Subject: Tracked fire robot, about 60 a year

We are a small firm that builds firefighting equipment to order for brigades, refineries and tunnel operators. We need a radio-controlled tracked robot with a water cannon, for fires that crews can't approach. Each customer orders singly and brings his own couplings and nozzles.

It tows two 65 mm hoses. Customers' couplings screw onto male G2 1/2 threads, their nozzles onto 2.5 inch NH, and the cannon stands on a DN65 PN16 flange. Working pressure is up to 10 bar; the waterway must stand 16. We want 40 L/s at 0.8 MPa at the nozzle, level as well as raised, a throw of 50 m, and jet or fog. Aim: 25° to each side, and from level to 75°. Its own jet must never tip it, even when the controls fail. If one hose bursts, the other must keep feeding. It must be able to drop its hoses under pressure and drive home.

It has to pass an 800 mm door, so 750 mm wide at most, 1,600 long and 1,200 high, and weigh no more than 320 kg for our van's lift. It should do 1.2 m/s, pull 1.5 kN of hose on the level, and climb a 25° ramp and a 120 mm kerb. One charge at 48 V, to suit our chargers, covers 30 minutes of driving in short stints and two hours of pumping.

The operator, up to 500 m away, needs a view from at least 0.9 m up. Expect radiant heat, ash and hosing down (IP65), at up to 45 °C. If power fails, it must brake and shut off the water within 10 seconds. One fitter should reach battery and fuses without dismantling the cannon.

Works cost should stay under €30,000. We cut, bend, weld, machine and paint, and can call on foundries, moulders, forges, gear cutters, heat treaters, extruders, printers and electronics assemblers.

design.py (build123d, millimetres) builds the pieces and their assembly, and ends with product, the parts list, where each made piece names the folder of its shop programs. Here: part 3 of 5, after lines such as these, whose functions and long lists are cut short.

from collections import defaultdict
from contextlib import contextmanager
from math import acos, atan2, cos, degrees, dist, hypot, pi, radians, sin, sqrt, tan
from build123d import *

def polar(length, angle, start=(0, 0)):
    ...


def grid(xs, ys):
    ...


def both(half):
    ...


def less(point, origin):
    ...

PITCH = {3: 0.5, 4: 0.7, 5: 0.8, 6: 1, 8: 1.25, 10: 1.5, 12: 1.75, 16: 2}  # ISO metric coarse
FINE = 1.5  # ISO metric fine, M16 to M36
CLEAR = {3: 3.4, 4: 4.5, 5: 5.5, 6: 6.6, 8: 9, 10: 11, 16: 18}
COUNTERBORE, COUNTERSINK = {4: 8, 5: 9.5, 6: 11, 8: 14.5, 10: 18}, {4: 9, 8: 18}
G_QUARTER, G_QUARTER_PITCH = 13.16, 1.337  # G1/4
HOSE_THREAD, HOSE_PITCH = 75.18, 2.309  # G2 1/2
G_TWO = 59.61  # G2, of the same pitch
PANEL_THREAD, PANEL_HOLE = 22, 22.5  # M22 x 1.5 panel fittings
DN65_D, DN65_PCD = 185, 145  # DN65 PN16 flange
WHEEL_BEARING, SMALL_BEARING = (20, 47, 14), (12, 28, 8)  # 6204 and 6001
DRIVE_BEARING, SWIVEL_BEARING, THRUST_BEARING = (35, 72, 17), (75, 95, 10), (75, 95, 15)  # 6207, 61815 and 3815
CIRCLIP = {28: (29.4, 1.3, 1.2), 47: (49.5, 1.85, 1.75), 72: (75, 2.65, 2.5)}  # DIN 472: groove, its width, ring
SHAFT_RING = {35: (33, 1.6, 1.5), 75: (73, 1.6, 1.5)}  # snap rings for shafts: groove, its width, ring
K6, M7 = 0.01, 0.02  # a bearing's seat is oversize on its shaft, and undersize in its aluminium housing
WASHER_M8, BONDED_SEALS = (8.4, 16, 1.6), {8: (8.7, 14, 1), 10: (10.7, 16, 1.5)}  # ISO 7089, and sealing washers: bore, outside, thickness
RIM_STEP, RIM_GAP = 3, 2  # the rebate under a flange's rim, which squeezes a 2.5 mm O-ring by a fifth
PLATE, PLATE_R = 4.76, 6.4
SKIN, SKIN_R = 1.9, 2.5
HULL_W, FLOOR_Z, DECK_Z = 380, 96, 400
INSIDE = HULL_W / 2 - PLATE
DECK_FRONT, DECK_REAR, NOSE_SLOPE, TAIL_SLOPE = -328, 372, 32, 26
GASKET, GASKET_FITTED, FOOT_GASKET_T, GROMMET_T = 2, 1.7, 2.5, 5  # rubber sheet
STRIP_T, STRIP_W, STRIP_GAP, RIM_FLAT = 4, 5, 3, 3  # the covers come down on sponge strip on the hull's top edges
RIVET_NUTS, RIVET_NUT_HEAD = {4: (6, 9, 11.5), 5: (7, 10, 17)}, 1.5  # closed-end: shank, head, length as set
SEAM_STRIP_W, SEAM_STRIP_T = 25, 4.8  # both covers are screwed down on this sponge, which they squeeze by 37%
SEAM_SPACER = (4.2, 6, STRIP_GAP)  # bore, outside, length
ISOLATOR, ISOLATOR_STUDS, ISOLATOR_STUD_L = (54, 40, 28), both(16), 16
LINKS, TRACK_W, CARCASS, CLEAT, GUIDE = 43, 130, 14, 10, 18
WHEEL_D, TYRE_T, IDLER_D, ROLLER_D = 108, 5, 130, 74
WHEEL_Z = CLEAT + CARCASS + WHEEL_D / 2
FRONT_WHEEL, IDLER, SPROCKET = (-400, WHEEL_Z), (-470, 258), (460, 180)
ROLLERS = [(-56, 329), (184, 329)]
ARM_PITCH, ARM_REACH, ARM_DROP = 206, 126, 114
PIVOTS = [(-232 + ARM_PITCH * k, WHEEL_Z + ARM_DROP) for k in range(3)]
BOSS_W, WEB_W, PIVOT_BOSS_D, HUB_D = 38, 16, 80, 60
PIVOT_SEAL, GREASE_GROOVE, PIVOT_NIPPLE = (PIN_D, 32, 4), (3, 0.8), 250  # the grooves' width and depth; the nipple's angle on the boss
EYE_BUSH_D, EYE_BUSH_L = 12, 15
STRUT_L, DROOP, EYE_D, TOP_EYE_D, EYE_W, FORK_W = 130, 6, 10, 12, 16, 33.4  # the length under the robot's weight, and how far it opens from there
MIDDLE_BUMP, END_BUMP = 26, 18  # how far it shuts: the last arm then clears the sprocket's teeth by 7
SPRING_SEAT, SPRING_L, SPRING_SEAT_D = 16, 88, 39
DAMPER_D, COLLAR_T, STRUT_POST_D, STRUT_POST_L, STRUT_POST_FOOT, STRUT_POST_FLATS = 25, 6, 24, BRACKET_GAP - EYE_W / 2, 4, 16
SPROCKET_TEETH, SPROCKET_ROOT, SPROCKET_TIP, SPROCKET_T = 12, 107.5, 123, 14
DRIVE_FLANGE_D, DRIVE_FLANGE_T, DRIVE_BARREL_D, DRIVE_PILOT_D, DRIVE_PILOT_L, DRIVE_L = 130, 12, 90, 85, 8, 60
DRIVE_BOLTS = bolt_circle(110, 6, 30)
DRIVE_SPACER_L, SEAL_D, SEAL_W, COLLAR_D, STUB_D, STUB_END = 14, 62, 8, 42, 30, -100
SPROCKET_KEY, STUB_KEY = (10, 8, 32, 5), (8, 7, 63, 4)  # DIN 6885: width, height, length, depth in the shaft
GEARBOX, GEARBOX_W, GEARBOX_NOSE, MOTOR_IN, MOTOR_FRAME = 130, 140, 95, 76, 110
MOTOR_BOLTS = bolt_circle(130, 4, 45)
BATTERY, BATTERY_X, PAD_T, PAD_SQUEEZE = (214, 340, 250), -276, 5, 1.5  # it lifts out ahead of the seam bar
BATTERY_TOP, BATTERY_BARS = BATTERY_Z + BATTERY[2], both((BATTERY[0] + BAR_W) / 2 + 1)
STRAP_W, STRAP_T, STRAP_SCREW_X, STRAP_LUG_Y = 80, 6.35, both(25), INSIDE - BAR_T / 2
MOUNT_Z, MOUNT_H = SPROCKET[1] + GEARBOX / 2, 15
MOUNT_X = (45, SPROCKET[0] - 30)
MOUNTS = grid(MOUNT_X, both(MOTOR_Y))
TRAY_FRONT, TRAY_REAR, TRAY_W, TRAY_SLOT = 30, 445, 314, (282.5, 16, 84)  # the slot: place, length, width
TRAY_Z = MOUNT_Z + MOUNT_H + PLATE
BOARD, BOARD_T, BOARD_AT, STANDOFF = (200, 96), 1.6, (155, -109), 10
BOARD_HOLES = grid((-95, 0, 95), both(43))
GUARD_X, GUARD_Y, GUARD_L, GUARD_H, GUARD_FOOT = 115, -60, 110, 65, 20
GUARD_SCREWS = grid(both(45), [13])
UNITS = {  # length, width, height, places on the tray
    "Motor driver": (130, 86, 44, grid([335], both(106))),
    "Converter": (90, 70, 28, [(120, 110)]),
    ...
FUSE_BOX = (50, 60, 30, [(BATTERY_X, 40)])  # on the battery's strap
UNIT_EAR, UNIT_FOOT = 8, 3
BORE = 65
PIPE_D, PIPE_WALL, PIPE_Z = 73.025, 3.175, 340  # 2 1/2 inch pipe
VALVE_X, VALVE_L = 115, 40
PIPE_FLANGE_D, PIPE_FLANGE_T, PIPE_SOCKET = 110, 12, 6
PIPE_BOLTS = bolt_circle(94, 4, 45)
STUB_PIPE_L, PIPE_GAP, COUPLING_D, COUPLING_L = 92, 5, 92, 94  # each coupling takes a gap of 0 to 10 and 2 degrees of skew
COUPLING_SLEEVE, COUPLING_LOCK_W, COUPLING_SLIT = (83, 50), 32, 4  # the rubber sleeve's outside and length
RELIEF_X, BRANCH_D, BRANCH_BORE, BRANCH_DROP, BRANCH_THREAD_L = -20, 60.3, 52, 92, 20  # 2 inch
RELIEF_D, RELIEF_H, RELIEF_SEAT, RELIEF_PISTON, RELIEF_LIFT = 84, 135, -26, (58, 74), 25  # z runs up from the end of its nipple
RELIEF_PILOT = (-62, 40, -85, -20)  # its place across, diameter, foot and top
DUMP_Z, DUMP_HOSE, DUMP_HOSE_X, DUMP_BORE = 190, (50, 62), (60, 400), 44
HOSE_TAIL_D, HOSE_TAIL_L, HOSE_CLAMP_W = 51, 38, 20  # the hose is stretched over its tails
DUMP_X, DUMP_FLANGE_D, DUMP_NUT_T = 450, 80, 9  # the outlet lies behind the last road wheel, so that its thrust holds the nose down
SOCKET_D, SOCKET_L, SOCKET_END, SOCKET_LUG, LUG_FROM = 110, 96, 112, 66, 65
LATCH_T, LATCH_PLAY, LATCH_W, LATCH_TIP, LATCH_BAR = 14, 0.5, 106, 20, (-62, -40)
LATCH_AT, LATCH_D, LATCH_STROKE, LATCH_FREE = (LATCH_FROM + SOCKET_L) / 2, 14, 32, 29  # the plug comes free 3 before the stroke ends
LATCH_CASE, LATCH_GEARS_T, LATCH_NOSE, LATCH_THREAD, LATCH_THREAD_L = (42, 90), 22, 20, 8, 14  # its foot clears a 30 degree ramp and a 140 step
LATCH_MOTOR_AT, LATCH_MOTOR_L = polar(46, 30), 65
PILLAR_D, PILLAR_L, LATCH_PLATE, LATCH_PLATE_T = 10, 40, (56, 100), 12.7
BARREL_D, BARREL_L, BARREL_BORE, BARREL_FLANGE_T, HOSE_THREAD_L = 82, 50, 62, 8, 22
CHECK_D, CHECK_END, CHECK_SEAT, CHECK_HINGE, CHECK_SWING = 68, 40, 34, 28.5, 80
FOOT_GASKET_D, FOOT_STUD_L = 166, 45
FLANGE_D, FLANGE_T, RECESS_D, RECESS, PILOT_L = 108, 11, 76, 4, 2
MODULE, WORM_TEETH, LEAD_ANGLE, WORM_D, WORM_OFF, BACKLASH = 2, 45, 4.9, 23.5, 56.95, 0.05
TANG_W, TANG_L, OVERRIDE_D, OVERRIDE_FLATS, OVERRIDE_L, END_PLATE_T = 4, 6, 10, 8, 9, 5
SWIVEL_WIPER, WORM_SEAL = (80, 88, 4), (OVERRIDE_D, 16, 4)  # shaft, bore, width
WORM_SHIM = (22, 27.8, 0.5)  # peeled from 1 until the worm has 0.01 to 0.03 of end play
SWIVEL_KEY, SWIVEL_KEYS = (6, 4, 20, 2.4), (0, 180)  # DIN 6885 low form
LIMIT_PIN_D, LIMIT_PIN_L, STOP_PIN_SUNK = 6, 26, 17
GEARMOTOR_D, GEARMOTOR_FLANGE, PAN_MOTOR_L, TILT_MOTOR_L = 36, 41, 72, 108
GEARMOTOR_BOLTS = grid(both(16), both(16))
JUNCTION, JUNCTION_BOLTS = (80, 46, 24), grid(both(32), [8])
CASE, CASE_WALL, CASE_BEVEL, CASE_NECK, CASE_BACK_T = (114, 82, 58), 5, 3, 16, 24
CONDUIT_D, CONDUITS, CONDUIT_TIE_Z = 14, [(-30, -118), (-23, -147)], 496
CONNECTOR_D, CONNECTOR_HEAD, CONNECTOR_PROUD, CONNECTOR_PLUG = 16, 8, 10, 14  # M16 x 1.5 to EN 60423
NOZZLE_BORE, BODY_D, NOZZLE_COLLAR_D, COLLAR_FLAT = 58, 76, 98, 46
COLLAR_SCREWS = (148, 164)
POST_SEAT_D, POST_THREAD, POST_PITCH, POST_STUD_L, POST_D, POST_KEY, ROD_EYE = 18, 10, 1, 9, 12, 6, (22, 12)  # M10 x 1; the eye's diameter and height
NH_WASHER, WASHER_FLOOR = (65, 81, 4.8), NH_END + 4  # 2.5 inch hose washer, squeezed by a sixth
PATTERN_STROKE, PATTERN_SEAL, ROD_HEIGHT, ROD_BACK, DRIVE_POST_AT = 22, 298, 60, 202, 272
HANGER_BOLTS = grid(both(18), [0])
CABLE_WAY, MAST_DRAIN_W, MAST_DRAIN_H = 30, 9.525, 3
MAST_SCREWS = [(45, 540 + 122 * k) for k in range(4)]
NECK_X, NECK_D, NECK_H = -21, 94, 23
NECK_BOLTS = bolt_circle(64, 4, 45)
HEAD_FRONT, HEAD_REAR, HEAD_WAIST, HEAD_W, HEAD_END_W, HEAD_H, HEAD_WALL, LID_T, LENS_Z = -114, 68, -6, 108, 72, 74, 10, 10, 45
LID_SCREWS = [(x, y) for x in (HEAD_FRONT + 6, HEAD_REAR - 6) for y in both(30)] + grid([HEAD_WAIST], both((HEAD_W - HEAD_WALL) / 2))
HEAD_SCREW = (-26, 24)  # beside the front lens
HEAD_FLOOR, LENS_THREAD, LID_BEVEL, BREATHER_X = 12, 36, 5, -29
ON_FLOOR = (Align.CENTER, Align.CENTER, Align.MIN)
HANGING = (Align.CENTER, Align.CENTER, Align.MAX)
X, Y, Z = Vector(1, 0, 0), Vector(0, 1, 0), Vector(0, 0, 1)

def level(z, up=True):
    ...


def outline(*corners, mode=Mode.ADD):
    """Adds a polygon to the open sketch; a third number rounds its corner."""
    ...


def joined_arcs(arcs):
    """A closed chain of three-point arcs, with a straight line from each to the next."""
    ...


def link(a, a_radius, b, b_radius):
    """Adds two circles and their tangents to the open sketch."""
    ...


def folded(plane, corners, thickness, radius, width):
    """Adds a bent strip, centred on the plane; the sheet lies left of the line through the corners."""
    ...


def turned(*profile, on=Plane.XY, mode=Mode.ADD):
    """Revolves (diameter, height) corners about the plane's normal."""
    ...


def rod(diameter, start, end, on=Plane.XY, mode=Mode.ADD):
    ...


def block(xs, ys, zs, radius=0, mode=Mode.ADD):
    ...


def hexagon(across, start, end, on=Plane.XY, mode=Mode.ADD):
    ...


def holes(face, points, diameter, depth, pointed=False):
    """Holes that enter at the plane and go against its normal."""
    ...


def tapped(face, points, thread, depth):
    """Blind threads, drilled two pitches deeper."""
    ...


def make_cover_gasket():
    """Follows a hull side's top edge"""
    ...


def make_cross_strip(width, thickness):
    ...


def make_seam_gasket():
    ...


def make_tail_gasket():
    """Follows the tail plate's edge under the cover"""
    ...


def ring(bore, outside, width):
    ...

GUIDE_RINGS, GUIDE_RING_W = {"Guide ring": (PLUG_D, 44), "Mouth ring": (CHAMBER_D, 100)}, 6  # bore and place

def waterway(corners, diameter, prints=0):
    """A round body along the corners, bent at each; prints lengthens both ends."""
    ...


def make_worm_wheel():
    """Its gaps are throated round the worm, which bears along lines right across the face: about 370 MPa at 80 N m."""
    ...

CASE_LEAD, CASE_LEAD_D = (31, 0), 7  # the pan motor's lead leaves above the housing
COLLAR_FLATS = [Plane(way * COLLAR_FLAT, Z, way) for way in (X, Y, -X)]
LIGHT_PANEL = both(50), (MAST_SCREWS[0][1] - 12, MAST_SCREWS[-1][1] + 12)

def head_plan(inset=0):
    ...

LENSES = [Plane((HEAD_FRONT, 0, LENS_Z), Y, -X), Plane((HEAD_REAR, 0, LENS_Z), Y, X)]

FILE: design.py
def make_camera_housing():
    with BuildPart() as housing:
        with BuildSketch():
            head_plan()
        extrude(amount=HEAD_H)
        with BuildSketch(level(HEAD_FLOOR)):
            head_plan(HEAD_WALL)
        extrude(amount=HEAD_H, mode=Mode.SUBTRACT)
        holes(level(HEAD_FLOOR), [(0, 0)], CABLE_WAY, HEAD_FLOOR)
        holes(level(HEAD_FLOOR), NECK_BOLTS, 6, HEAD_FLOOR)
        tapped(level(HEAD_H), LID_SCREWS, 4, 10)
        for lens in LENSES:
            holes(lens, [(0, 0)], LENS_THREAD, HEAD_WALL + 1)
        tapped(LENSES[0], [HEAD_SCREW], 4, 7.5)
    return housing.part


def make_neck_gasket():
    with BuildPart() as gasket:
        add(ring(CABLE_WAY, NECK_D - 4, GASKET))
        holes(level(GASKET), NECK_BOLTS, CLEAR[6], GASKET)
    return gasket.part


def make_lid_gasket():
    with BuildPart() as gasket:
        with BuildSketch():
            head_plan()
        extrude(amount=GASKET)
        with BuildSketch():
            head_plan(HEAD_WALL)
        extrude(amount=GASKET, mode=Mode.SUBTRACT)
        holes(level(GASKET), LID_SCREWS, CLEAR[4], GASKET)
    return gasket.part


def make_camera_lid():
    with BuildPart() as lid:
        with BuildSketch():
            head_plan()
        extrude(amount=LID_T)
        chamfer(lid.edges().group_by(Axis.Z)[-1], LID_BEVEL)
        holes(level(LID_T), LID_SCREWS, CLEAR[4], LID_T)
        holes(level(LID_T), LID_SCREWS, COUNTERBORE[4], LID_BEVEL)
        holes(level(LID_T), [(BREATHER_X, 0)], 12, LID_T)
    return lid.part


# ======== Bought parts
CAP_HEAD = {3: (5.5, 2.5), 4: (7, 3), 5: (8.5, 4), 6: (10, 5), 8: (13, 6), 10: (16, 8)}  # ISO 4762: head, key
BUTTON_HEAD = {4: (7.6, 2.2, 2.5), 5: (9.5, 2.75, 3), 6: (10.5, 3.3, 4)}  # ISO 7380: head, height, key
HEX = {8: (13, 5.3, 6.8, 9.2), 10: (16, 6.4, 8.4, 11.4), 16: (24, 10, 14.8, 19.6)}  # across flats; heights of head, nut and locknut


def make_screw(standard, d, length):
    with BuildPart() as screw:
        turned((0, -length), (d - 1, -length), (d, 0.5 - length), (d, 0), (0, 0))
        if standard == "ISO4762":
            head, key = CAP_HEAD[d]
            turned((0, 0), (head, 0), (head, 0.9 * d), (0.9 * head, d), (0, d))
            hexagon(key, 0.45 * d, d, mode=Mode.SUBTRACT)
        elif standard == "ISO7380":
            head, height, key = BUTTON_HEAD[d]
            turned((0, 0), (head, 0), (head, 0.15 * height), (0.9 * head, 0.4 * height), (0.48 * head, height), (0, height))
            hexagon(key, 0.35 * height, height, mode=Mode.SUBTRACT)
        elif standard == "ISO10642":
            turned((0, 0), (2.24 * d, 0), (d, -0.62 * d), (0, -0.62 * d))
            hexagon(5 * d / 8, -0.4 * d, 0, mode=Mode.SUBTRACT)
        elif standard == "ISO4026":
            hexagon(d / 2, -d / 2, 0, mode=Mode.SUBTRACT)
        else:
            hexagon(HEX[d][0], 0, HEX[d][1])
    return screw.part


def make_nut(d, locking=False):
    across, _, height, collar = HEX[d]
    with BuildPart() as nut:
        hexagon(across, 0, height)
        if locking:
            turned((0, height), (0.94 * across, height), (0.8 * across, collar), (0, collar))
        rod(d, 0, collar, mode=Mode.SUBTRACT)
    return nut.part


def make_flat_nut(thread, across, height):
    with BuildPart() as nut:
        hexagon(across, 0, height)
        rod(thread, 0, height, mode=Mode.SUBTRACT)
    return nut.part


def make_rivet_nut(thread):
    (shank, head, length), top = RIVET_NUTS[thread], RIVET_NUT_HEAD
    with BuildPart() as insert:
        turned((0, -length), (shank, -length), (shank, 0), (head, 0), (head, top), (thread, top), (thread, 1 - length), (0, 1 - length))
    return insert.part


def make_shoulder_screw(length):
    """ISO 7379, 10 mm shoulder, M8."""
    with BuildPart() as screw:
        turned((0, 7), (15, 7), (16, 6.5), (16, 0), (EYE_D - 0.04, 0), (EYE_D - 0.04, -length), (8, -length), (8, -length - 13), (0, -length - 13))
        hexagon(5, 3, 7, mode=Mode.SUBTRACT)
    return screw.part


def make_plain_rod(diameter, start, end):
    with BuildPart() as pin:
        rod(diameter, start, end)
    return pin.part


def make_inner_ring(bearing):
    bore, outside, width = bearing
    return ring(bore, bore + 0.32 * (outside - bore), width)


def make_outer_ring(bearing):
    bore, outside, width = bearing
    return ring(bore + 0.32 * (outside - bore) + 0.6, outside, width)


def open_ring(bore, outside, thickness, gap):
    with BuildPart() as clip:
        add(ring(bore, outside, thickness))
        block((0, outside), both(gap / 2), (0, thickness), mode=Mode.SUBTRACT)
    return clip.part


def make_circlip(bore):
    groove, _, thickness = CIRCLIP[bore]
    return open_ring(0.88 * bore, groove - 0.04, thickness, bore / 5)


def make_shaft_ring(shaft):
    groove, _, thickness = SHAFT_RING[shaft]
    return open_ring(groove + 0.04, shaft + 4.5, thickness, shaft / 5)


def make_o_ring(bore, cord):
    with BuildPart() as seal:
        Torus((bore + cord) / 2, cord / 2)
    return seal.part


def make_shaft_seal():
    with BuildPart() as seal:
        turned((SEAL_D, 0), (SEAL_D, SEAL_W), (COLLAR_D + 1, SEAL_W), (COLLAR_D, 2), (COLLAR_D + 4, 1), (COLLAR_D + 5, SEAL_W - 2), (SEAL_D - 4, SEAL_W - 2), (SEAL_D - 4, 0))
    return seal.part


def make_wiper(shaft, bore, width):
    """Its lip points outward, toward +z: it sheds water and grit, and lets spent grease out."""
    heel = (shaft + bore) / 2
    with BuildPart() as seal:
        turned((bore, 0), (bore, width - 0.6), (heel, width), (shaft - 0.2, width), (shaft - 0.2, width - 1), (heel, width - 2), (heel, 0))
    return seal.part


def make_key(key):
    width, height, length, _ = key
    with BuildPart() as feather:
        with BuildSketch():
            SlotOverall(length, width)
        extrude(amount=height)
    return feather.part


TRACK_WHEELS = [(FRONT_WHEEL, WHEEL_D / 2), ((PIVOTS[2][0] + ARM_REACH, WHEEL_Z), WHEEL_D / 2), (SPROCKET, SPROCKET_ROOT),
                (ROLLERS[1], ROLLER_D / 2), (ROLLERS[0], ROLLER_D / 2), (IDLER, IDLER_D / 2)]


def track_wraps():
    """For each wheel that turns the track: centre, radius, and the angles at which the track arrives and leaves."""
    leaves = [degrees(atan2(b[1] - a[1], b[0] - a[0]) - acos((ra - rb) / dist(a, b))) for (a, ra), (b, rb) in zip(TRACK_WHEELS, TRACK_WHEELS[1:] + TRACK_WHEELS[:1])]
    return [(centre, radius, leaves[k - 1], leaves[k - 1] + (leaves[k] - leaves[k - 1]) % 360) for k, (centre, radius) in enumerate(TRACK_WHEELS)]


def track_loop(out):
    return joined_arcs([[polar(radius + out, angle, centre) for angle in (a, (a + b) / 2, b)] for centre, radius, a, b in track_wraps()])


def track_stations(shift):
    """Places along the cords, x outward, one for each link; the first lies on the sprocket's rearmost tooth."""
    edges, places = track_loop(CARCASS / 2), []
    length = sum(e.length for e in edges)
    first = sum(e.length for e in edges[:4]) - radians(track_wraps()[2][2]) * (SPROCKET_ROOT + CARCASS / 2)
    for k in range(LINKS):
        run = (first + (k + shift) * length / LINKS) % length
        for edge in edges:
            if run <= edge.length:
                way = edge % (run / edge.length)
                places.append(Location(edge @ (run / edge.length), degrees(atan2(way.Y, way.X)) - 90))
                break
            run -= edge.length
    return places


def make_track():
    skin, edge = CARCASS / 2, TRACK_W / 2
    with BuildPart() as lugs:
        for start, end in ((-edge, -32), (-13, 13), (32, edge)):
            with BuildSketch(level(start)):
                outline((skin - 3, -13), (skin + CLEAT, -6), (skin + CLEAT, 6), (skin - 3, 13))
            extrude(amount=end - start)
        for start in (-28, 10):
            with BuildSketch(level(start)):
                outline((2 - skin, -12), (2 - skin, 12), (-skin - GUIDE, 5), (-skin - GUIDE, -5))
            extrude(amount=18)
    with BuildPart() as blocks:
        for start in (-44, 15):
            with BuildSketch(level(start)):
                outline((skin - 3, -11), (skin + CLEAT, -5), (skin + CLEAT, 5), (skin - 3, 11))
            extrude(amount=29)
    with BuildPart() as track:
        extrude(Face(Wire(track_loop(CARCASS)), [Wire(track_loop(0))]), edge, both=True)
        with Locations(*track_stations(0.5)):
            add(lugs.part)
        with Locations(*track_stations(0)):
            add(blocks.part)
            Box(CARCASS + 8, 27, SPROCKET_T + 5, mode=Mode.SUBTRACT)
    return track.part


def make_damper_body(bump):
    """Its z runs from the top eye toward the lower one."""
    mouth, cheek = SPRING_SEAT + SPRING_L - bump, EYE_W / 2 - 0.1
    with BuildPart() as body:
        turned((0, 7), (12, 7), (12, SPRING_SEAT - COLLAR_T), (DAMPER_D, SPRING_SEAT - COLLAR_T), (DAMPER_D, mouth), (10.1, mouth), (10.1, mouth - 6), (17, mouth - 6),
               (17, SPRING_SEAT + 2), (0, SPRING_SEAT + 2))
        turned((0, -cheek), (16, -cheek), (19, 1.5 - cheek), (19, cheek - 1.5), (16, cheek), (0, cheek), on=Plane.XZ)
        rod(TOP_EYE_D, -EYE_W, EYE_W, Plane.XZ, Mode.SUBTRACT)
    return body.part


def make_damper_rod(bump):
    seat, gap = SPRING_SEAT + SPRING_L, WEB_W / 2 + 0.3
    piston = seat - bump - 6 - DROOP
    with BuildPart() as ram:
        turned((0, piston - 8), (16.9, piston - 8), (16.9, piston), (10, piston), (10, seat), (SPRING_SEAT_D, seat), (SPRING_SEAT_D, seat + 3), (0, seat + 3))
        with BuildSketch(Plane.XZ):
            outline((-9, seat + 3), (9, seat + 3), (9, STRUT_L + 9, 8), (-9, STRUT_L + 9, 8))
        extrude(amount=FORK_W / 2, both=True)
        block(both(10), both(gap), (seat + 7, STRUT_L + 10), mode=Mode.SUBTRACT)
        eye = Plane((0, 0, STRUT_L), X, Y)
        rod(EYE_D, 0, FORK_W, eye, Mode.SUBTRACT)
        rod(8, -FORK_W, 0, eye, Mode.SUBTRACT)
    return ram.part


MOTOR_FACE = Plane((-GEARBOX_NOSE, 0, -MOTOR_IN), Y, -X)


def gearbox_output(play=0, mode=Mode.ADD):
    back = -PLATE - GEARBOX_W + 8
    turned((0, -9 + play), (45 + play, -9 + play), (45 + play, 8 - MOTOR_IN + play), (90 + play, 8 - MOTOR_IN + play), (90 + play, -8 - MOTOR_IN - play),
           (45 + play, -8 - MOTOR_IN - play), (45 + play, back - play), (0, back - play), mode=mode)


def gearbox_input(play=0, mode=Mode.ADD):
    turned((0, -6 + play), (32 + play, -6 + play), (32 + play, -30 + play), (38 + play, -30 + play), (38 + play, -49.5 - play), (0, -49.5 - play), on=MOTOR_FACE, mode=mode)

def make_gearbox_case():
    with BuildPart() as case:
        block(both(GEARBOX / 2), both(GEARBOX / 2), (-PLATE - GEARBOX_W, -PLATE), 22)
        rod(96, GEARBOX / 2 - GEARBOX_NOSE - 5, 0, MOTOR_FACE)
        with BuildSketch(MOTOR_FACE):
            RectangleRounded(MOTOR_FRAME, MOTOR_FRAME, 8)
        extrude(amount=-16)
        holes(level(-PLATE), [(0, 0)], DRIVE_PILOT_D, 4.5)
        holes(level(-PLATE), DRIVE_BOLTS, 8, 18)
        holes(MOTOR_FACE, [(0, 0)], 80, 6)
        holes(MOTOR_FACE, MOTOR_BOLTS, 8, 16)
        for way in (Y, -Y):
            holes(Plane(way * (GEARBOX / 2) - Z * MOTOR_IN, X, way), [(MOUNT_X[1] - SPROCKET[0], 0)], 6, 14)
        gearbox_output(0.1, Mode.SUBTRACT)
        gearbox_input(0.1, Mode.SUBTRACT)
    return case.part


def make_gearbox_output():
    width, height, _, depth = STUB_KEY
    with BuildPart() as hollow:
        gearbox_output()
        rod(STUB_D, STUB_END - 5, 0, mode=Mode.SUBTRACT)
        block((0, STUB_D / 2 + height - depth + 0.3), both(width / 2), (STUB_END - 5, 0), mode=Mode.SUBTRACT)
    return hollow.part


def motor_shaft(face, mode=Mode.ADD):
    rod(19, -40, 0, face, mode)
    with Locations(face.location * Pos(8, 0, -6)):
        Box(8, 6, 32, align=HANGING, mode=mode)


def make_gearbox_input():
    with BuildPart() as pinion:
        gearbox_input()
        motor_shaft(MOTOR_FACE, Mode.SUBTRACT)
    return pinion.part


def motor_rotor(play=0, mode=Mode.ADD):
    turned((0, -5), (19 + play, -5), (19 + play, 30 - play), (56 + play, 30 - play), (56 + play, 160 + play), (19 + play, 160 + play), (19 + play, 235 + play), (0, 235 + play), mode=mode)


def make_motor_stator():
    """Flange, stator, brake and encoder cap, with the terminal box on the -y side."""
    with BuildPart() as stator:
        block(both(MOTOR_FRAME / 2), both(MOTOR_FRAME / 2), (0, 12), 8)
        turned((0, -4), (79.95, -4), (79.95, 0), (108, 0), (108, 180), (102, 180), (102, 222), (76, 222), (76, 246), (70, 250), (0, 250))
        block(both(24), (-72, -40), (125, 175), 4)
        holes(level(12), MOTOR_BOLTS, CLEAR[8], 12)
        motor_rotor(0.1, Mode.SUBTRACT)
    return stator.part


def make_motor_rotor():
    with BuildPart() as rotor:
        motor_rotor()
        motor_shaft(Plane.XY)
    return rotor.part


POLE_X, POLE_Y, POLE_D, POLE_L = 86, 110, 22, 22  # the terminals, on top of the battery


def make_battery():
    with BuildPart() as pack:
        block(both(BATTERY[0] / 2), both(BATTERY[1] / 2), (0, BATTERY[2]), 10)
        fillet(pack.edges().group_by(Axis.Z)[-1], 4)
        for y in both(POLE_Y):
            rod(POLE_D, 0, POLE_L, Plane((POLE_X, y, BATTERY[2]), X, Z))
    return pack.part


STRAP_SCREWS, STRAP_TOP = grid(STRAP_SCREW_X, both(STRAP_LUG_Y)), BATTERY_TOP + STRAP_T


def make_battery_strap():
    with BuildPart() as strap:
        block(both(STRAP_W / 2), both(INSIDE - 1), (0, STRAP_T), 5)
        with BuildSketch():
            with Locations(*grid(STRAP_SCREW_X, both(STRAP_LUG_Y + 5))):
                SlotCenterToCenter(10, CLEAR[6], rotation=90)
        extrude(amount=STRAP_T, mode=Mode.SUBTRACT)
        holes(level(STRAP_T), [less(spot, (BATTERY_X, 0)) for spot in unit_screws(FUSE_BOX)], 4, STRAP_T)
    return strap.part


def make_battery_pad():
    with BuildPart() as pad:
        block(both(BATTERY[0] / 2 - 5), both(BATTERY[1] / 2), (0, PAD_T), 10)
    return pad.part


def unit_screws(unit):
    length, _, _, places = unit
    return [(x + reach, y) for x, y in places for reach in both(length / 2 + UNIT_EAR)]


def make_electronics_tray():
    with BuildPart() as tray:
        block((TRAY_FRONT, TRAY_REAR), both(TRAY_W / 2), (-PLATE, 0), 8)
        at, length, width = TRAY_SLOT
        block((at - length / 2, at + length / 2), both(width / 2), (-PLATE, 0), 7, Mode.SUBTRACT)
        holes(Plane.XY, MOUNTS, CLEAR[6], PLATE)
        holes(Plane.XY, [p for unit in UNITS.values() for p in unit_screws(unit)], 4, PLATE)
        holes(Plane((GUARD_X, GUARD_Y, 0), X, Z), GUARD_SCREWS, 4, PLATE)
        holes(Plane((*BOARD_AT, 0), X, Z), BOARD_HOLES, 3, PLATE)
    return tray.part


def make_splash_guard():
    """Stands between the valve's flanges and the control board"""
    with BuildPart() as guard:
        folded(Plane.YZ, [(0, GUARD_H), (0, 0), (GUARD_FOOT, 0)], SKIN, SKIN_R, GUARD_L)
        holes(level(SKIN), GUARD_SCREWS, CLEAR[4], SKIN)
    return guard.part


def make_control_board():
    with BuildPart() as board:
        block(both(BOARD[0] / 2), both(BOARD[1] / 2), (0, BOARD_T))
        holes(level(BOARD_T), BOARD_HOLES, 3.2, BOARD_T)
    return board.part


def make_unit(sizes, floor, finned=False):
    """A boxed electrical unit on a foot with two ears, with a shrouded socket for each of its cables."""
    length, width, height, spots = sizes
    ends = [(c["d"], c["through"][k][1] - (*spot, floor), c["through"][k][2] * way) for c in cables for k, way in ((0, 1), (-1, -1)) for spot in spots]
    with BuildPart() as unit:
        for d, at, way in ends:
            if max(abs(at.X) - length / 2, abs(at.Y) - width / 2, abs(at.Z - height / 2) - height / 2) < 0.1:
                turned((d + 2, -3), (d + 4.5, -3), (d + 4.5, 4), (d + 2, 4), on=Plane(at, z_dir=way))
        block(both(length / 2), both(width / 2), (0, height), 4)
        if finned:
            with Locations((0, 0, height)), GridLocations(0, 8, 1, width // 8 - 2):
                Box(length - 16, 4, 8, align=HANGING, mode=Mode.SUBTRACT)
        block(both(length / 2 + UNIT_EAR + 4), both(width / 2 - 5), (0, UNIT_FOOT), 2)
        holes(level(UNIT_FOOT), grid(both(length / 2 + UNIT_EAR), [0]), CLEAR[4], UNIT_FOOT)
    return unit.part


def make_rubber_mount():
    with BuildPart() as mount:
        turned((0, -10), (6, -10), (6, 0), (20, 0), (20, MOUNT_H), (6, MOUNT_H), (6, MOUNT_H - 9), (0, MOUNT_H - 9))
    return mount.part


def make_board_pillar():
    with BuildPart() as pillar:
        hexagon(5.5, 0, STANDOFF)
        rod(3, -4.5, 0)
        holes(level(STANDOFF), [(0, 0)], 3, 7)
    return pillar.part


def make_panel_part(*head, behind=14):
    """A fitting with an M22 x 1.5 neck through the panel, whose face is z = 0."""
    with BuildPart() as fitting:
        turned((0, -behind), (PANEL_THREAD - 2, -behind), (PANEL_THREAD - 2, -13), (PANEL_THREAD, -12), (PANEL_THREAD, 0), *head, (0, head[-1][1]))
    return fitting.part


def make_isolator():
    """Its body lies behind the panel, whose face is z = 0, with an M8 stud for each lug."""
    width, height, depth = ISOLATOR
    with BuildPart() as switch:
        block(both(width / 2), both(height / 2), (-PLATE - depth, -PLATE), 6)
        turned((0, -PLATE), (PANEL_THREAD, -PLATE), (PANEL_THREAD, 12), (12, 12), (12, 0), (0, 0))
        for x in ISOLATOR_STUDS:
            rod(14, -ISOLATOR_STUD_L, 0, Plane((x, 0, -PLATE - depth), X, Z))
    return switch.part


def make_isolator_key():
    with BuildPart() as key:
        turned((0, 0), (12, 0), (12, 12), (24, 12), (24, 16), (0, 16))
        block(both(4), both(20), (16, 30), 3)
    return key.part


def make_drain_valve():
    with BuildPart() as valve:
        rod(12, -PLATE, 0)
        hexagon(17, 0, 6)
    return valve.part


def make_aerial(knuckle, length, elevation, coil):
    """A whip on a tilting base that stands upright on the stern slope."""
    upright = Plane((0, 0, 0), Y, Z.rotate(Axis.Y, -TAIL_SLOPE))
    whip = Plane(upright.z_dir * knuckle, Y, Z.rotate(Axis.Y, elevation - 90 - TAIL_SLOPE))
    with BuildPart() as aerial:
        turned((0, -12), (34, -12), (34, 20), (26, 30), (26, knuckle + 2), (20, knuckle + 6), (0, knuckle + 6), on=upright)
        split(bisect_by=Plane.XY)
        rod(PANEL_THREAD, -10, 0)
        turned((0, 0), (7, 0), (7, 145), (3.5, 150), (3.5, coil - 25), (9, coil - 20), (9, coil + 20), (3, coil + 25), (3, length - 10),
               (6, length - 8), (6, length, 2.5), (0, length), on=whip)
    return aerial.part


def make_valve_body():
    """A butterfly valve along z, with its quarter-turn actuator toward +x."""
    with BuildPart() as body:
        rod(PIPE_FLANGE_D, -VALVE_L / 2, VALVE_L / 2)
        rod(32, 50, 70, Plane.YZ)
        block((66, 152), both(34), both(44), 8)
        rod(BORE, -VALVE_L / 2, VALVE_L / 2, mode=Mode.SUBTRACT)
        rod(10.1, -45.1, 80.1, Plane.YZ, Mode.SUBTRACT)
        holes(level(VALVE_L / 2), PIPE_BOLTS, 8, VALVE_L)
    return body.part


def make_valve_disc():
    with BuildPart() as disc:
        Sphere(BORE / 2 - 0.05, rotation=(90, 0, 0))
        Box(BORE, 5, BORE, mode=Mode.INTERSECT)
        rod(10, -45, 80, Plane.YZ)
    return disc.part


COUPLING_LOCK, COUPLING_SCREWS = Plane((COUPLING_D / 2 + 7, COUPLING_LOCK_W / 2, 0), X, Y), grid([0], both(COUPLING_L / 4))


def make_pipe_coupling():
    """Two screws draw its slit casing shut; its grip rings then hold both pipes against the water's thrust."""
    half, rim, (sleeve_d, sleeve_l) = COUPLING_L / 2, COUPLING_D / 2, COUPLING_SLEEVE
    with BuildPart() as coupling:
        block((rim - 10, rim + 16), both(COUPLING_LOCK_W / 2), both(half - 8), 3)
        turned((0, -half), (COUPLING_D - 10, -half), (COUPLING_D, 6 - half), (COUPLING_D, half - 6), (COUPLING_D - 10, half), (0, half))
        rod(PIPE_D, -half, half, mode=Mode.SUBTRACT)
        rod(sleeve_d, *both(sleeve_l / 2), mode=Mode.SUBTRACT)
        block((0, COUPLING_D), both(COUPLING_SLIT / 2), both(half), mode=Mode.SUBTRACT)
        holes(COUPLING_LOCK, COUPLING_SCREWS, CLEAR[8], COUPLING_LOCK_W / 2)
        holes(COUPLING_LOCK, COUPLING_SCREWS, 8, COUPLING_LOCK_W)
    return coupling.part


def make_coupling_sleeve():
    """One lip seals on each pipe."""
    (outside, length), lip, between = COUPLING_SLEEVE, PIPE_D - 2, PIPE_D + 4
    half = [(between, length / 2 - 12), (lip, length / 2 - 10), (lip, length / 2), (outside, length / 2)]
    with BuildPart() as sleeve:
        turned(*half, *[(d, -z) for d, z in half[::-1]])
    return sleeve.part


def make_relief_nipple():
    """Its z starts on the pipe's axis."""
    shoulder = BRANCH_THREAD_L + 3 - BRANCH_DROP
    with BuildPart() as nipple:
        turned((BRANCH_BORE, -BRANCH_DROP), (G_TWO, -BRANCH_DROP), (G_TWO, shoulder), (BRANCH_D, shoulder), (BRANCH_D, 0), (BRANCH_BORE, 0))
        rod(PIPE_D, -BRANCH_D, BRANCH_D, Plane.YZ, Mode.SUBTRACT)
    return nipple.part


RELIEF_Z = PIPE_Z - BRANCH_DROP


def make_relief_body():
    """An angle valve: union nut on top, hose tail toward +x, pilot on the left."""
    (piston_d, piston_l), (pilot_y, pilot_d, *pilot_ends) = RELIEF_PISTON, RELIEF_PILOT
    outlet, tail = Plane((0, 0, DUMP_Z - RELIEF_Z), Y, X), DUMP_HOSE_X[0] + HOSE_TAIL_L - RELIEF_X
    with BuildPart() as body:
        turned((0, -RELIEF_H), (RELIEF_D, -RELIEF_H, 6), (RELIEF_D, -16), (G_TWO + 6, -6), (G_TWO + 6, 0), (0, 0))
        hexagon(70, 0, BRANCH_THREAD_L)
        rod(HOSE_TAIL_D, 0, tail, outlet)
        block(both(14), (pilot_y, 0), (pilot_ends[0], pilot_ends[0] + 24))
        rod(pilot_d, *pilot_ends, Plane((0, pilot_y, 0), X, Z))
        floor, chamber_floor = RELIEF_SEAT - piston_l - RELIEF_LIFT, outlet.origin.Z - DUMP_HOSE[0] / 2
        turned((0, BRANCH_THREAD_L), (G_TWO, BRANCH_THREAD_L), (G_TWO, 0), (BRANCH_BORE, 0), (BRANCH_BORE, RELIEF_SEAT), (RELIEF_D - 8, RELIEF_SEAT), (RELIEF_D - 8, chamber_floor),
               (piston_d + 0.1, chamber_floor), (piston_d + 0.1, floor), (0, floor), mode=Mode.SUBTRACT)
        rod(DUMP_BORE, 0, tail, outlet, Mode.SUBTRACT)
    return body.part


def make_relief_piston():
    return make_plain_rod(RELIEF_PISTON[0], RELIEF_SEAT - RELIEF_PISTON[1], RELIEF_SEAT)


DUMP_SEAT = FLOOR_Z + PLATE + GASKET_FITTED
DUMP_NECK_L = DUMP_SEAT - FLOOR_Z + DUMP_NUT_T + 2


def make_dump_elbow():
    """Its z starts under its flange."""
    rise = DUMP_Z - DUMP_SEAT
    corners = [(0, 0, -DUMP_NECK_L), (0, 0, rise), (DUMP_HOSE_X[1] - HOSE_TAIL_L - DUMP_X, 0, rise)]
    with BuildPart() as elbow:
        add(waterway(corners, HOSE_TAIL_D))
        rod(G_TWO, -DUMP_NECK_L, 0)
        rod(DUMP_FLANGE_D, 0, 5)
        add(waterway(corners, DUMP_BORE, 1), mode=Mode.SUBTRACT)
    return elbow.part


def make_hose_clamp():
    """Drawn tight into the hose."""
    bore = DUMP_HOSE[1] - 0.6
    with BuildPart() as clamp:
        rod(bore + 2, 0, HOSE_CLAMP_W)
        block((bore / 2 - 3, bore / 2 + 10), both(12), (0, HOSE_CLAMP_W), 3)
        rod(bore, 0, HOSE_CLAMP_W, mode=Mode.SUBTRACT)
    return clamp.part


LATCH_DROP = SOCKET_D / 2 + PILLAR_L + LATCH_PLATE_T


def make_latch_actuator():
    """Its motor stands beside the screw, on the gear case."""
    (outside, length), nose, motor = LATCH_CASE, LATCH_PLATE_T, LATCH_MOTOR_AT
    with BuildPart() as case:
        with BuildSketch(level(-length)):
            link((0, 0), outside / 2 + 2, motor, outside / 2 + 2)
        extrude(amount=LATCH_GEARS_T)
        rod(outside, -length, LATCH_GEARS_T + LATCH_MOTOR_L - length, Plane((*motor, 0), X, Z))
        turned((0, -length), (outside, -length), (outside, 0), (LATCH_NOSE, 0), (LATCH_NOSE, nose), (LATCH_D + 0.1, nose), (LATCH_D + 0.1, -4), (24, -4),
               (24, -10 - LATCH_STROKE), (0, -10 - LATCH_STROKE))
    return case.part


def make_latch_pin():
    """The actuator's rod; its end screws into the fork."""
    shoulder = LATCH_DROP + LATCH_BAR[0]
    with BuildPart() as pin:
        turned((0, -10), (23.9, -10), (23.9, -4), (LATCH_D, -4), (LATCH_D, shoulder), (LATCH_THREAD, shoulder), (LATCH_THREAD, shoulder + LATCH_THREAD_L), (0, shoulder + LATCH_THREAD_L))
    return pin.part


def make_bleed_screw():
    with BuildPart() as plug:
        turned((0, -8), (8, -8), (8, 0), (14, 0), (14, 7), (12, 8), (0, 8))
    return plug.part


def make_check_valve():
    """Water comes from +z, through the seat on each side of the rib."""
    with BuildPart() as body:
        turned((BARREL_BORE, -RECESS), (CHECK_D - 0.1, -RECESS), (CHECK_D - 0.1, CHECK_END), (56, CHECK_END), (56, CHECK_SEAT), (BARREL_BORE, CHECK_SEAT))
        block(both(29), both(3), (CHECK_SEAT, CHECK_END))
        rod(3, -32, 32, Plane((0, 0, CHECK_HINGE), Y, X))
    return body.part


def make_clapper():
    back, pin = CHECK_HINGE + 3.2, Plane((0, 0, CHECK_HINGE), Y, X)
    with BuildPart() as plate:
        rod(BARREL_BORE - 1.5, back, CHECK_SEAT)
        split(bisect_by=Plane((0, 0.8, 0), X, Y))
        for xs in ((-22, -15), (7, 14)):
            rod(6, *xs, pin)
            block(xs, (0.8, 6), (CHECK_HINGE, back))
        rod(3.1, -32, 32, pin, Mode.SUBTRACT)
    return plate.part


def make_hose_coupling():
    with BuildPart() as coupling:
        turned((HOSE_THREAD, 0), (86, 0), (88, 2), (88, 20), (100, 24), (100, 38), (96, 40), (BARREL_BORE, 40), (BARREL_BORE, HOSE_THREAD_L + 1), (HOSE_THREAD, HOSE_THREAD_L + 1))
        with Locations((0, 0, 26)), PolarLocations(47, 2):
            Box(14, 26, 24, align=ON_FLOOR)
        with Locations((0, 0, 4)), PolarLocations(44, 6, 30):
            Box(8, 7, 20, align=ON_FLOOR)
    return coupling.part


def make_gearmotor(length):
    pilot = SMALL_BEARING[1] - 0.1
    with BuildPart() as case:
        block(both(GEARMOTOR_FLANGE / 2), both(GEARMOTOR_FLANGE / 2), (0, END_PLATE_T), 4)
        turned((pilot - 6, -1), (pilot - 6, -3), (pilot, -3), (pilot, 0), (GEARMOTOR_D, 0), (GEARMOTOR_D, 0.4 * length), (GEARMOTOR_D - 2, 0.4 * length),
               (GEARMOTOR_D - 2, length - 2), (GEARMOTOR_D - 6, length), (0, length), (0, -1))
        turned((0, -1), (10.1, -1), (10.1, 9.9), (16, 9.9), (16, 14.1), (0, 14.1), mode=Mode.SUBTRACT)
        holes(level(END_PLATE_T), GEARMOTOR_BOLTS, CLEAR[4], END_PLATE_T)
    return case.part


def make_gearmotor_shaft():
    with BuildPart() as shaft:
        turned((0, -2.5), (10, -2.5), (10, 10), (15.8, 10), (15.8, 14), (0, 14))
        block(both(4.5), both(1.98), (-8.5, -2.5))
    return shaft.part


def make_handwheel():
    with BuildPart() as knob:
        turned((0, 0), (18, 0), (18, 5), (32, 7), (32, 15), (28, 17), (0, 17))
        with PolarLocations(19, 6):
            Cylinder(5, 60, mode=Mode.SUBTRACT)
        with BuildSketch():
            Circle(OVERRIDE_D / 2)
            Rectangle(OVERRIDE_D, OVERRIDE_FLATS, mode=Mode.INTERSECT)
        extrude(amount=OVERRIDE_L, mode=Mode.SUBTRACT)
    return knob.part


def make_junction_box():
    length, width, height = JUNCTION
    with BuildPart() as box:
        block(both(length / 2), both(width / 2), (0, height), 5)
        chamfer(box.edges().group_by(Axis.Z)[-1], 2)
        holes(level(height), JUNCTION_BOLTS, CLEAR[4], height)
        holes(level(height), JUNCTION_BOLTS, COUNTERBORE[4], 6)
    return box.part


def make_conduit_connector(thread, length):
    with BuildPart() as connector:
        rod(thread, -length, 0)
        hexagon(round(1.2 * thread), 0, CONNECTOR_HEAD)
    return connector.part


def make_connector_plug(thread):
    """Its z starts at the face from which the connector stands."""
    with BuildPart() as plug:
        outside = 1.25 * thread
        turned((thread, 1), (outside, 1), (outside, CONNECTOR_PLUG - 1), (outside - 2, CONNECTOR_PLUG), (0, CONNECTOR_PLUG), (0, CONNECTOR_PROUD), (thread, CONNECTOR_PROUD))
    return plug.part


def make_conduit_tie():
    """Drawn tight round both conduits."""
    with BuildPart() as tie:
        for radius, mode in ((CONDUIT_D / 2 + 1, Mode.ADD), (CONDUIT_D / 2 - 0.3, Mode.SUBTRACT)):
            with BuildSketch():
                link(CONDUITS[0], radius, CONDUITS[1], radius)
            extrude(amount=2.4, both=True, mode=mode)
    return tie.part


def make_grease_nipple():
    with BuildPart() as nipple:
        turned((0, -5), (6, -5), (6, 3), (4, 5), (4, 6), (6.5, 8), (4, 10), (0, 10))
        hexagon(7, 0, 3)
    return nipple.part


GAUGE_RISE = 26


def make_gauge_elbow():
    with BuildPart() as elbow:
        rod(G_QUARTER, -11, 0)
        hexagon(19, 0, 8)
        rod(16, 8, GAUGE_RISE)
        with Locations((0, 0, GAUGE_RISE)):
            Sphere(10.5)
        outlet = Plane((24, 0, GAUGE_RISE), Y, X)
        rod(19, -24, 0, outlet)
        holes(outlet, [(0, 0)], G_QUARTER, 14)
    return elbow.part


def make_pressure_transmitter():
    with BuildPart() as gauge:
        rod(G_QUARTER, -11, 0)
        hexagon(27, 0, 8)
        rod(30, 8, 22)
        block(both(17), both(19), (22, 62), 4)
        turned((0, 62), (9, 62), (9, 66, 1.5), (0, 66))
        turned((0, 18), (18, 18), (18, 48), (11, 66), (0, 66), on=Plane((0, 0, 42), X, -Y))
    return gauge.part


ROD_AXIS = Plane((0, ROD_HEIGHT, 0), X, Z)


def make_pattern_actuator():
    with BuildPart() as case:
        block(both(12), (COLLAR_FLAT, COLLAR_FLAT + 5), (140, 174))
        block(both(20), (COLLAR_FLAT, 110), (172, 196), 8)
        rod(22, 196, 236, ROD_AXIS)
        block(both(22), (ROD_HEIGHT, 113), (174, 179), 9)
        turned((0, 196), (36, 196), (36, 238), (39, 238), (39, 244), (33, 245), (33, 294), (37, 294), (37, 303), (0, 303), on=Plane((0, 89, 0), X, Z))
        stop = ROD_BACK + 4 + PATTERN_STROKE
        turned((0, ROD_BACK), (15, ROD_BACK), (15, stop), (10.1, stop), (10.1, 236), (0, 236), on=ROD_AXIS, mode=Mode.SUBTRACT)
        holes(COLLAR_FLATS[1].offset(5), grid(COLLAR_SCREWS, [0]), CLEAR[5], 5)
    return case.part


ROD_EYE_SIDE = Plane((ROD_EYE[0] / 2, ROD_HEIGHT, DRIVE_POST_AT), Y, X)


def make_pattern_rod():
    (eye_d, eye_h), eye = ROD_EYE, Plane((0, ROD_HEIGHT, DRIVE_POST_AT), X, Y)
    with BuildPart() as ram:
        piston = ROD_BACK + PATTERN_STROKE
        turned((0, piston), (14.9, piston), (14.9, piston + 4), (10, piston + 4), (10, DRIVE_POST_AT), (0, DRIVE_POST_AT), on=ROD_AXIS)
        rod(eye_d, -eye_h / 2, eye_h / 2, eye)
        rod(POST_D + 0.2, -eye_h / 2, eye_h / 2, eye, Mode.SUBTRACT)
        holes(ROD_EYE_SIDE, [(0, 0)], 5, eye_d / 2)
    return ram.part


CAMERA_SIDES = [(Plane((32 * side, -23, 29), Z, X * side), grid(both(21), both(9))) for side in both(1)]


def make_nozzle_camera():
    """Its z runs along the jet, and its top is y = 0."""
    with BuildPart() as camera:
        block(both(32), (-64, 0), (-28, 72), 8)
        block(both(26), (-3, 0), (72, 90))
        turned((0, 72), (54, 72), (54, 80), (50, 83), (36, 83), (34, 80), (0, 80), on=Plane((0, -33, 0), X, Z))
        holes(Plane((0, 0, 0), X, Y), HANGER_BOLTS, 5, 10)
        for face, spots in CAMERA_SIDES:
            holes(face, spots, 3, 7)
    return camera.part


def make_mast_camera():
    with BuildPart() as camera:
        turned((0, -48), (33, -48), (33, -12), (LENS_THREAD, -10), (LENS_THREAD, 0), (58, 0), (58, 8), (50, 14), (34, 14), (34, 9), (0, 9))
    return camera.part


def make_breather():
    with BuildPart() as vent:
        turned((0, -9), (12, -9), (12, 0), (18, 0), (18, 12, 4), (0, 12))
    return vent.part


def make_status_light():
    """Its face is z = 0."""
    with BuildPart() as panel:
        block(*LIGHT_PANEL, (-8, 0), 3)
        holes(Plane.XY, MAST_SCREWS, 4, 8)
    return panel.part


# ======== The list of pieces
STAINLESS, ALLOY, CAST_ALLOY, STEEL, SHAFT_STEEL = "stainless steel 304", "aluminium 6061-T6", "aluminium A356", "structural steel S355", "alloy steel 42CrMo4"
BRIGHT, BLACK, RED, RUBBER, ZINC = "stainless steel", "#1b1b1d paint", "#cc1418 paint", "black rubber", "zinc steel"
SPONGE_RUBBER = "foam"  # closed-cell EPDM
MADE = {
    (STAINLESS, BRIGHT): ["Hull side", "Belly", "Tail plate", "Ledge", "Cross bar", "Seam bar", "Strap lug", "Tow eye", "Deck cover", "Nose cover", "Nose hood", "Nose cheek",
                          "Tunnel cheek", "Hatch", "Hatch rim", "Hatch land", "Monitor bridge", "Mast bridge", "Splash guard", "Riser pipe", "Front pipe", "Stub pipe", "Rear pipe",
                          "Pipe flange", "Latch plate", "Swivel sleeve", "Standpipe", "Baffle stem", "Drive post"],
    ("stainless steel 420", BRIGHT): ["Drive shaft", "Pivot pin", "Worm", "Latch fork", "Plug collar"],
    (ALLOY, "aluminium"): ["Left beam", "Right beam", "Bearing spacer", "Battery strap", "Electronics tray", "Monitor foot", "Stream straightener"],
    (ALLOY, "black anodised"): ["Trailing arm", "Bogie", "Idler carrier", "Roller post", "Road wheel", "Idler wheel", "Return roller", "Hub cap", "Roller cap", "Pivot cap",
                                "Preload collar", "Drive housing", "Inlet barrel", "Worm cap", "Spray head", "Deflector", "Nozzle base", "Nozzle body", "Baffle",
                                "Base ring", "Pattern sleeve", "Mast cap", "Camera housing", "Camera lid"],
    (ALLOY, BLACK): ["Release plug"],
    (ALLOY, RED): ["Release socket", "Socket mouth", "Swivel housing", "Motor case", "Motor case back"],
    (CAST_ALLOY, RED): ["Riser elbow", "Return bend", "Outlet elbow"],
    (CAST_ALLOY, BLACK): ["Inlet wye"],
    (STEEL, BLACK): ["Front bracket", "Middle bracket", "Rear bracket", "Bogie bracket", "End washer", "Mast foot", "Mast tube", "Mast gusset"],
    ("spring steel", BLACK): ["Strut spring", "End spring"],
    ("mild steel S235", BLACK): ["Camera hanger"],
    (SHAFT_STEEL, ZINC): ["Wheel axle", "Roller axle", "Strut post"],
    ("phosphor bronze", "bronze"): ["Pivot bush"],
    ("ductile iron", "#262b28 paint"): ["Sprocket"],
    ("rubber CR", RUBBER): ["Tyre"],
    ("rubber EPDM", RUBBER): ["Foot gasket", "Mast gasket", "Conduit grommet", "Window gasket", "Neck gasket", "Lid gasket"],
    (SPONGE_RUBBER, RUBBER): ["Battery pad", "Hatch gasket"],
    ("FR4", "green plastic"): ["Control board"],
}
pieces = {name: {"folder": name.lower().replace(" ", "_"), "material": material, "finish": finish} for (material, finish), names in MADE.items() for name in names}
makers = {name: (globals()["make_" + piece["folder"]],) for name, piece in pieces.items()}


def buy(name, sold_as, maker, *sizes, **more):
    pieces[name], makers[name] = {"bought": sold_as, **more}, (maker, *sizes)
    return name


def threads(face, points, d, depth, pitch=None, male=False):
    ends = [[face.from_local_coords((*p, z)) for z in (0, -depth)] for p in points]
    return [{"male": male, "d": d, "pitch": pitch or PITCH[d], "from": start, "to": end} for start, end in ends]


def stud(d, length, pitch=None):
    return threads(Plane.XY, [(0, 0)], d, length, pitch, male=True)


def screw(d, length, standard="ISO4762"):
    kind = {"ISO4762": "Cap screw", "ISO7380": "Button screw", "ISO10642": "Countersunk screw", "ISO4017": "Hex bolt", "ISO4026": "Set screw"}[standard]
    return buy(f"{kind} M{d}x{length}", f"{standard} M{d}x{length}", make_screw, standard, d, length, finish=BRIGHT)


def nut(d, locking=False):
    return buy(f"{'Locknut' if locking else 'Nut'} M{d}", f"{'ISO7040' if locking else 'ISO4032'} M{d}", make_nut, d, locking, finish=BRIGHT)


BEARINGS = {WHEEL_BEARING: "6204", SMALL_BEARING: "6001", DRIVE_BEARING: "6207", SWIVEL_BEARING: "61815", THRUST_BEARING: "3815"}
for series, bearing, sold_as, grams in (
        ("6204", WHEEL_BEARING, "BEARING 6204", 106), ("6001", SMALL_BEARING, "BEARING 6001", 22),  # both are ordered with two rubber seals
        ("6207", DRIVE_BEARING, "ball bearing 6207-2RS 35 x 72 x 17", 290), ("61815", SWIVEL_BEARING, "stainless ball bearing 61815-2RS 75 x 95 x 10", 150),
        ("3815", THRUST_BEARING, "stainless double-row angular contact ball bearing 3815-2RS 75 x 95 x 15", 210),
        ("7001", SMALL_BEARING, "angular contact ball bearing 7001-2RS 12 x 28 x 8", 23)):
    buy(f"Inner ring {series}", sold_as, make_inner_ring, bearing, finish=BRIGHT, grams=0.35 * grams)
    buy(f"Outer ring {series}", sold_as, make_outer_ring, bearing, finish=BRIGHT, grams=0.65 * grams)
for size in CIRCLIP:
    buy(f"Circlip {size}", f"circlip DIN 472 {size}", make_circlip, size, material="stainless spring steel 301", finish=BRIGHT, flexible=True)
for size, series in ((35, "DIN 471"), (75, "SW")):
    buy(f"Snap ring {size}", f"circlip for shafts {series} {size}", make_shaft_ring, size, material="stainless spring steel 301", finish=BRIGHT, flexible=True)
for name, key in (("Sprocket key", SPROCKET_KEY), ("Gearbox key", STUB_KEY), ("Swivel key", SWIVEL_KEY)):
    buy(name, "parallel key DIN 6885 {} x {} x {}".format(*key), make_key, key, material="steel C45", finish="steel")
buy("Shoulder screw 25", "shoulder screw ISO 7379 10 x 25 M8", make_shoulder_screw, 25, material=STAINLESS, finish=BRIGHT, threads=threads(level(-25), [(0, 0)], 8, 13, male=True))

buy("Track", "rubber track belt 130 x 60 x 43, steel cords, flame-retardant", make_track, material="rubber", finish=RUBBER, grams=11000)
MIDDLE_STRUT, END_STRUT = ("Damper body", "Damper rod", "Strut spring", MIDDLE_BUMP), ("End damper body", "End damper rod", "End spring", END_BUMP)
for barrel_name, ram_name, _, travel in (MIDDLE_STRUT, END_STRUT):
    sold_as = f"suspension damper strut {STRUT_L + DROOP} eye to eye, stroke {DROOP + travel}"
    buy(barrel_name, sold_as, make_damper_body, travel, material="steel", finish=BLACK, grams=160,
        threads=threads(level(SPRING_SEAT + 20), [(0, 0)], DAMPER_D, 20 + COLLAR_T, FINE, male=True))
    buy(ram_name, sold_as, make_damper_rod, travel, material="steel", finish="blackened steel", grams=120, threads=threads(Plane((0, -FORK_W / 2, STRUT_L), X, -Y), [(0, 0)], 8, 8.4))
REDUCER = "helical bevel gearbox 25:1, 240 N m, hollow shaft 30"
buy("Gearbox case", REDUCER, make_gearbox_case, material="aluminium", finish="#5a6b7c paint", grams=6200,
    threads=threads(level(-PLATE), DRIVE_BOLTS, 8, 18) + threads(MOTOR_FACE, MOTOR_BOLTS, 8, 16)
    + [t for way in (Y, -Y) for t in threads(Plane(way * (GEARBOX / 2) - Z * MOTOR_IN, X, way), [(MOUNT_X[1] - SPROCKET[0], 0)], 6, 14)])
buy("Gearbox output", REDUCER, make_gearbox_output, material="steel", finish="steel", grams=2200)
buy("Gearbox input", REDUCER, make_gearbox_input, material="steel", finish="steel", grams=230)
TRACTION = "brushless motor 48 V 1500 W 3000 rpm 4.8 N m, with Hall sensors, encoder, thermistor and 24 V spring-applied brake"
buy("Drive motor stator", TRACTION, make_motor_stator, material="steel", finish=BLACK, grams=6800)
buy("Drive motor rotor", TRACTION, make_motor_rotor, material="steel", finish="steel", grams=2200)
buy("Shaft seal", "double lip shaft seal 42 x 62 x 8", make_shaft_seal, material="rubber NBR", finish=RUBBER)
for name, sizes in (("Pivot wiper", PIVOT_SEAL), ("Swivel wiper", SWIVEL_WIPER), ("Worm wiper", WORM_SEAL)):
    buy(name, "single lip shaft seal {} x {} x {}".format(*sizes), make_wiper, *sizes, material="rubber NBR", finish=RUBBER)
buy("Eye bush", f"PTFE-lined bronze plain bearing {EYE_D} x {EYE_BUSH_D} x {EYE_BUSH_L}", ring, EYE_D, EYE_BUSH_D + 0.04, EYE_BUSH_L, material="phosphor bronze", finish="bronze")
buy("Worm shim", "laminated shim ring {} x {} x {}, peels in layers of 0.025".format(*WORM_SHIM), ring, *WORM_SHIM, material=STAINLESS, finish=BRIGHT)
buy("Worm wheel", f"throated worm wheel CuSn12, module {MODULE}, {WORM_TEETH} teeth, for one right-hand start, bored and keywayed", make_worm_wheel, material="phosphor bronze", finish="bronze")
buy("Waterway seal", "ORING 71x2.5", make_o_ring, 71, 2.5, material="rubber EPDM", finish=RUBBER)
buy("Pattern seal", "ORING 71.5x2.5", make_o_ring, 71.5, 2.5, material="rubber EPDM", finish=RUBBER)
buy("Plug seal", "ORING 69.5x2.5", make_o_ring, 69.5, 2.5, material="rubber EPDM", finish=RUBBER)
for name, (bore, _) in GUIDE_RINGS.items():
    buy(name, f"split guide ring {bore} x {bore - 3} x 5.9", open_ring, bore - 3, bore - 0.06, GUIDE_RING_W - 0.1, 3, material="acetal (POM)", finish="white plastic", flexible=True)
buy("Lead grommet", "rubber cable grommet 7 x 4", ring, 4.2, CASE_LEAD_D, CASE_BACK_T - CASE_NECK, material="rubber EPDM", finish=RUBBER)
buy("Inlet seal", "ORING 67x5.7", make_o_ring, 67, 5.7, material="rubber EPDM", finish=RUBBER)
for name, bore in (("Housing seal", DRIVE_FLANGE_D - 2 * RIM_STEP), ("Foot seal", DN65_D - 2 * RIM_STEP)):
    buy(name, f"ORING {bore}x2.5", make_o_ring, bore, 2.5, material="rubber EPDM", finish=RUBBER)
buy("Hose washer", "rubber gasket for 2.5 inch NH couplings, 65 x 81 x 4.8", ring, *NH_WASHER, material="rubber EPDM", finish=RUBBER)

for name, width, thickness, *shape in (("Tail gasket", STRIP_W, STRIP_T, make_tail_gasket), ("Cover gasket", STRIP_W, STRIP_T, make_cover_gasket),
                                       ("Nose gasket", STRIP_W, STRIP_T, make_cross_strip, STRIP_W, STRIP_T), ("Seam gasket", SEAM_STRIP_W, SEAM_STRIP_T, make_seam_gasket)):
    buy(name, f"self-adhesive EPDM sponge strip {width} x {thickness}, cut as {name.lower()}", *shape, material=SPONGE_RUBBER, finish=RUBBER)
for size, sizes in BONDED_SEALS.items():
    buy(f"Sealing washer M{size}", "bonded sealing washer {} x {} x {}".format(*sizes), ring, *sizes, material=STAINLESS, finish=BRIGHT)
buy("Washer M8", "ISO7089 M8", ring, *WASHER_M8, finish=BRIGHT)
buy("Jam nut M16", "thin nut ISO 8675 M16x1.5", make_flat_nut, 16, 24, 8, material=STAINLESS, finish=BRIGHT, threads=threads(level(8), [(0, 0)], 16, 8, FINE))
buy("Weld nut M5", "hexagon weld nut DIN 929 M5", make_flat_nut, 5, 9, 4, material="mild steel S235", finish="steel", threads=threads(level(4), [(0, 0)], 5, 4))
for size, (*_, length) in RIVET_NUTS.items():
    buy(f"Rivet nut M{size}", f"closed-end sealing rivet nut M{size}", make_rivet_nut, size, material=STAINLESS, finish=BRIGHT, threads=threads(level(RIVET_NUT_HEAD), [(0, 0)], size, length))
buy("Seam spacer", "round spacer {} x {} x {}".format(*SEAM_SPACER), ring, *SEAM_SPACER, material=STAINLESS, finish=BRIGHT)
buy("Foot stud", f"ROD M16x{FOOT_STUD_L}", make_plain_rod, 16, -FOOT_STUD_L, 0, finish=BRIGHT)
buy("Limit pin", f"hardened dowel pin ISO 8734 C1 {LIMIT_PIN_D} x {LIMIT_PIN_L}", make_plain_rod, LIMIT_PIN_D + K6, 0, LIMIT_PIN_L, material="stainless steel 420", finish=BRIGHT)
buy("Mouth dowel", "ISO2338 5x20", make_plain_rod, 5, 0, 20, finish=BRIGHT)
buy("Latch pillar", f"round spacer {CLEAR[6]} x {PILLAR_D} x {PILLAR_L}", ring, CLEAR[6], PILLAR_D, PILLAR_L, material=STAINLESS, finish=BRIGHT)
buy("Battery", "LiFePO4 battery pack 48 V 60 Ah with protection board (BMS) and thermistor, 150 A peak", make_battery, material="steel", finish="#27406b paint", grams=33000)
for name, sold_as, grams in (("Motor driver", "brushless motor driver 48 V 40 A, 80 A peak, CAN, with brake output", 900), ("Converter", "DC-DC converter 48 V to 24 V 20 A", 450),
                             ("Branch fuses", "two-bus fuse block 80 V with M8 studs, one 25 A and two 5 A plug-in fuses", 110),
                             ("Precharge unit", "precharge relay 80 V 5 A with 22 ohm 50 W resistor, 24 V coil", 120),
                             ("Contactor", "DC contactor 200 A, 24 V coil", 430), ("Inclinometer", "two-axis inclinometer 24 V 1 W, CAN, IP67", 60),
                             ("Radio receiver", "radio receiver 24 V 2 W, 1000 m", 150), ("Video transmitter", "four-channel video transmitter 24 V 10 W, with current-limited camera feeds", 220)):
    buy(name, sold_as, make_unit, UNITS[name], TRAY_Z, name in ("Motor driver", "Converter"), material="aluminium", finish="dark grey paint", grams=grams)
buy("Fuse box", "fuse box 80 V with a 125 A main fuse and a 25 A fuse", make_unit, FUSE_BOX, STRAP_TOP, material="aluminium", finish="dark grey paint", grams=140)
buy("Rubber mount", "rubber mount 20 x 15 M6", make_rubber_mount, material="steel", finish=RUBBER, grams=18, threads=stud(6, 10) + threads(level(MOUNT_H), [(0, 0)], 6, 9))
buy("Board pillar", "hexagon pillar M3 x 10", make_board_pillar, material="brass", finish="brass", threads=stud(3, 4.5) + threads(level(STANDOFF), [(0, 0)], 3, 7))
PANEL_NECK = stud(PANEL_THREAD, 12, FINE)
buy("Panel nut", "panel nut M22x1.5", make_flat_nut, PANEL_THREAD, 27, 5, material=STAINLESS, finish=BRIGHT, threads=threads(level(5), [(0, 0)], PANEL_THREAD, 5, FINE))
buy("Headlamp", "LED lamp 24 V 6 W IP67", make_panel_part, (38, 0), (38, 8), (34, 11), (30, 11), (28, 9), material="aluminium", finish="chrome", grams=60, threads=PANEL_NECK)
buy("Nose camera", "camera 720p 24 V 2 W IP67", make_panel_part, (32, 0), (32, 10), (28, 13), (16, 13), (14, 10), material="aluminium", finish=BLACK, grams=70, threads=PANEL_NECK)
buy("Stop button", "emergency stop button 24 V 10 A IP67", make_panel_part, (30, 0), (30, 8), (20, 10), (20, 16), (40, 16), (40, 24), (32, 28), material="PA6", finish="red plastic",
    grams=60, threads=PANEL_NECK)
MAIN_SWITCH = "battery isolator switch 48 V 200 A IP67, M8 studs, with removable key"
buy("Isolator", MAIN_SWITCH, make_isolator, material="PA6", finish="black plastic", grams=160, threads=threads(level(12), [(0, 0)], PANEL_THREAD, 12, FINE, male=True))
buy("Isolator key", MAIN_SWITCH, make_isolator_key, material="PA6", finish="red plastic", grams=10)
buy("Charging socket", "capped charging socket 58 V 20 A IP67", make_panel_part, (30, 0), (30, 4), (27, 4), (27, 18), material="PA6", finish="black plastic", grams=40, threads=PANEL_NECK)
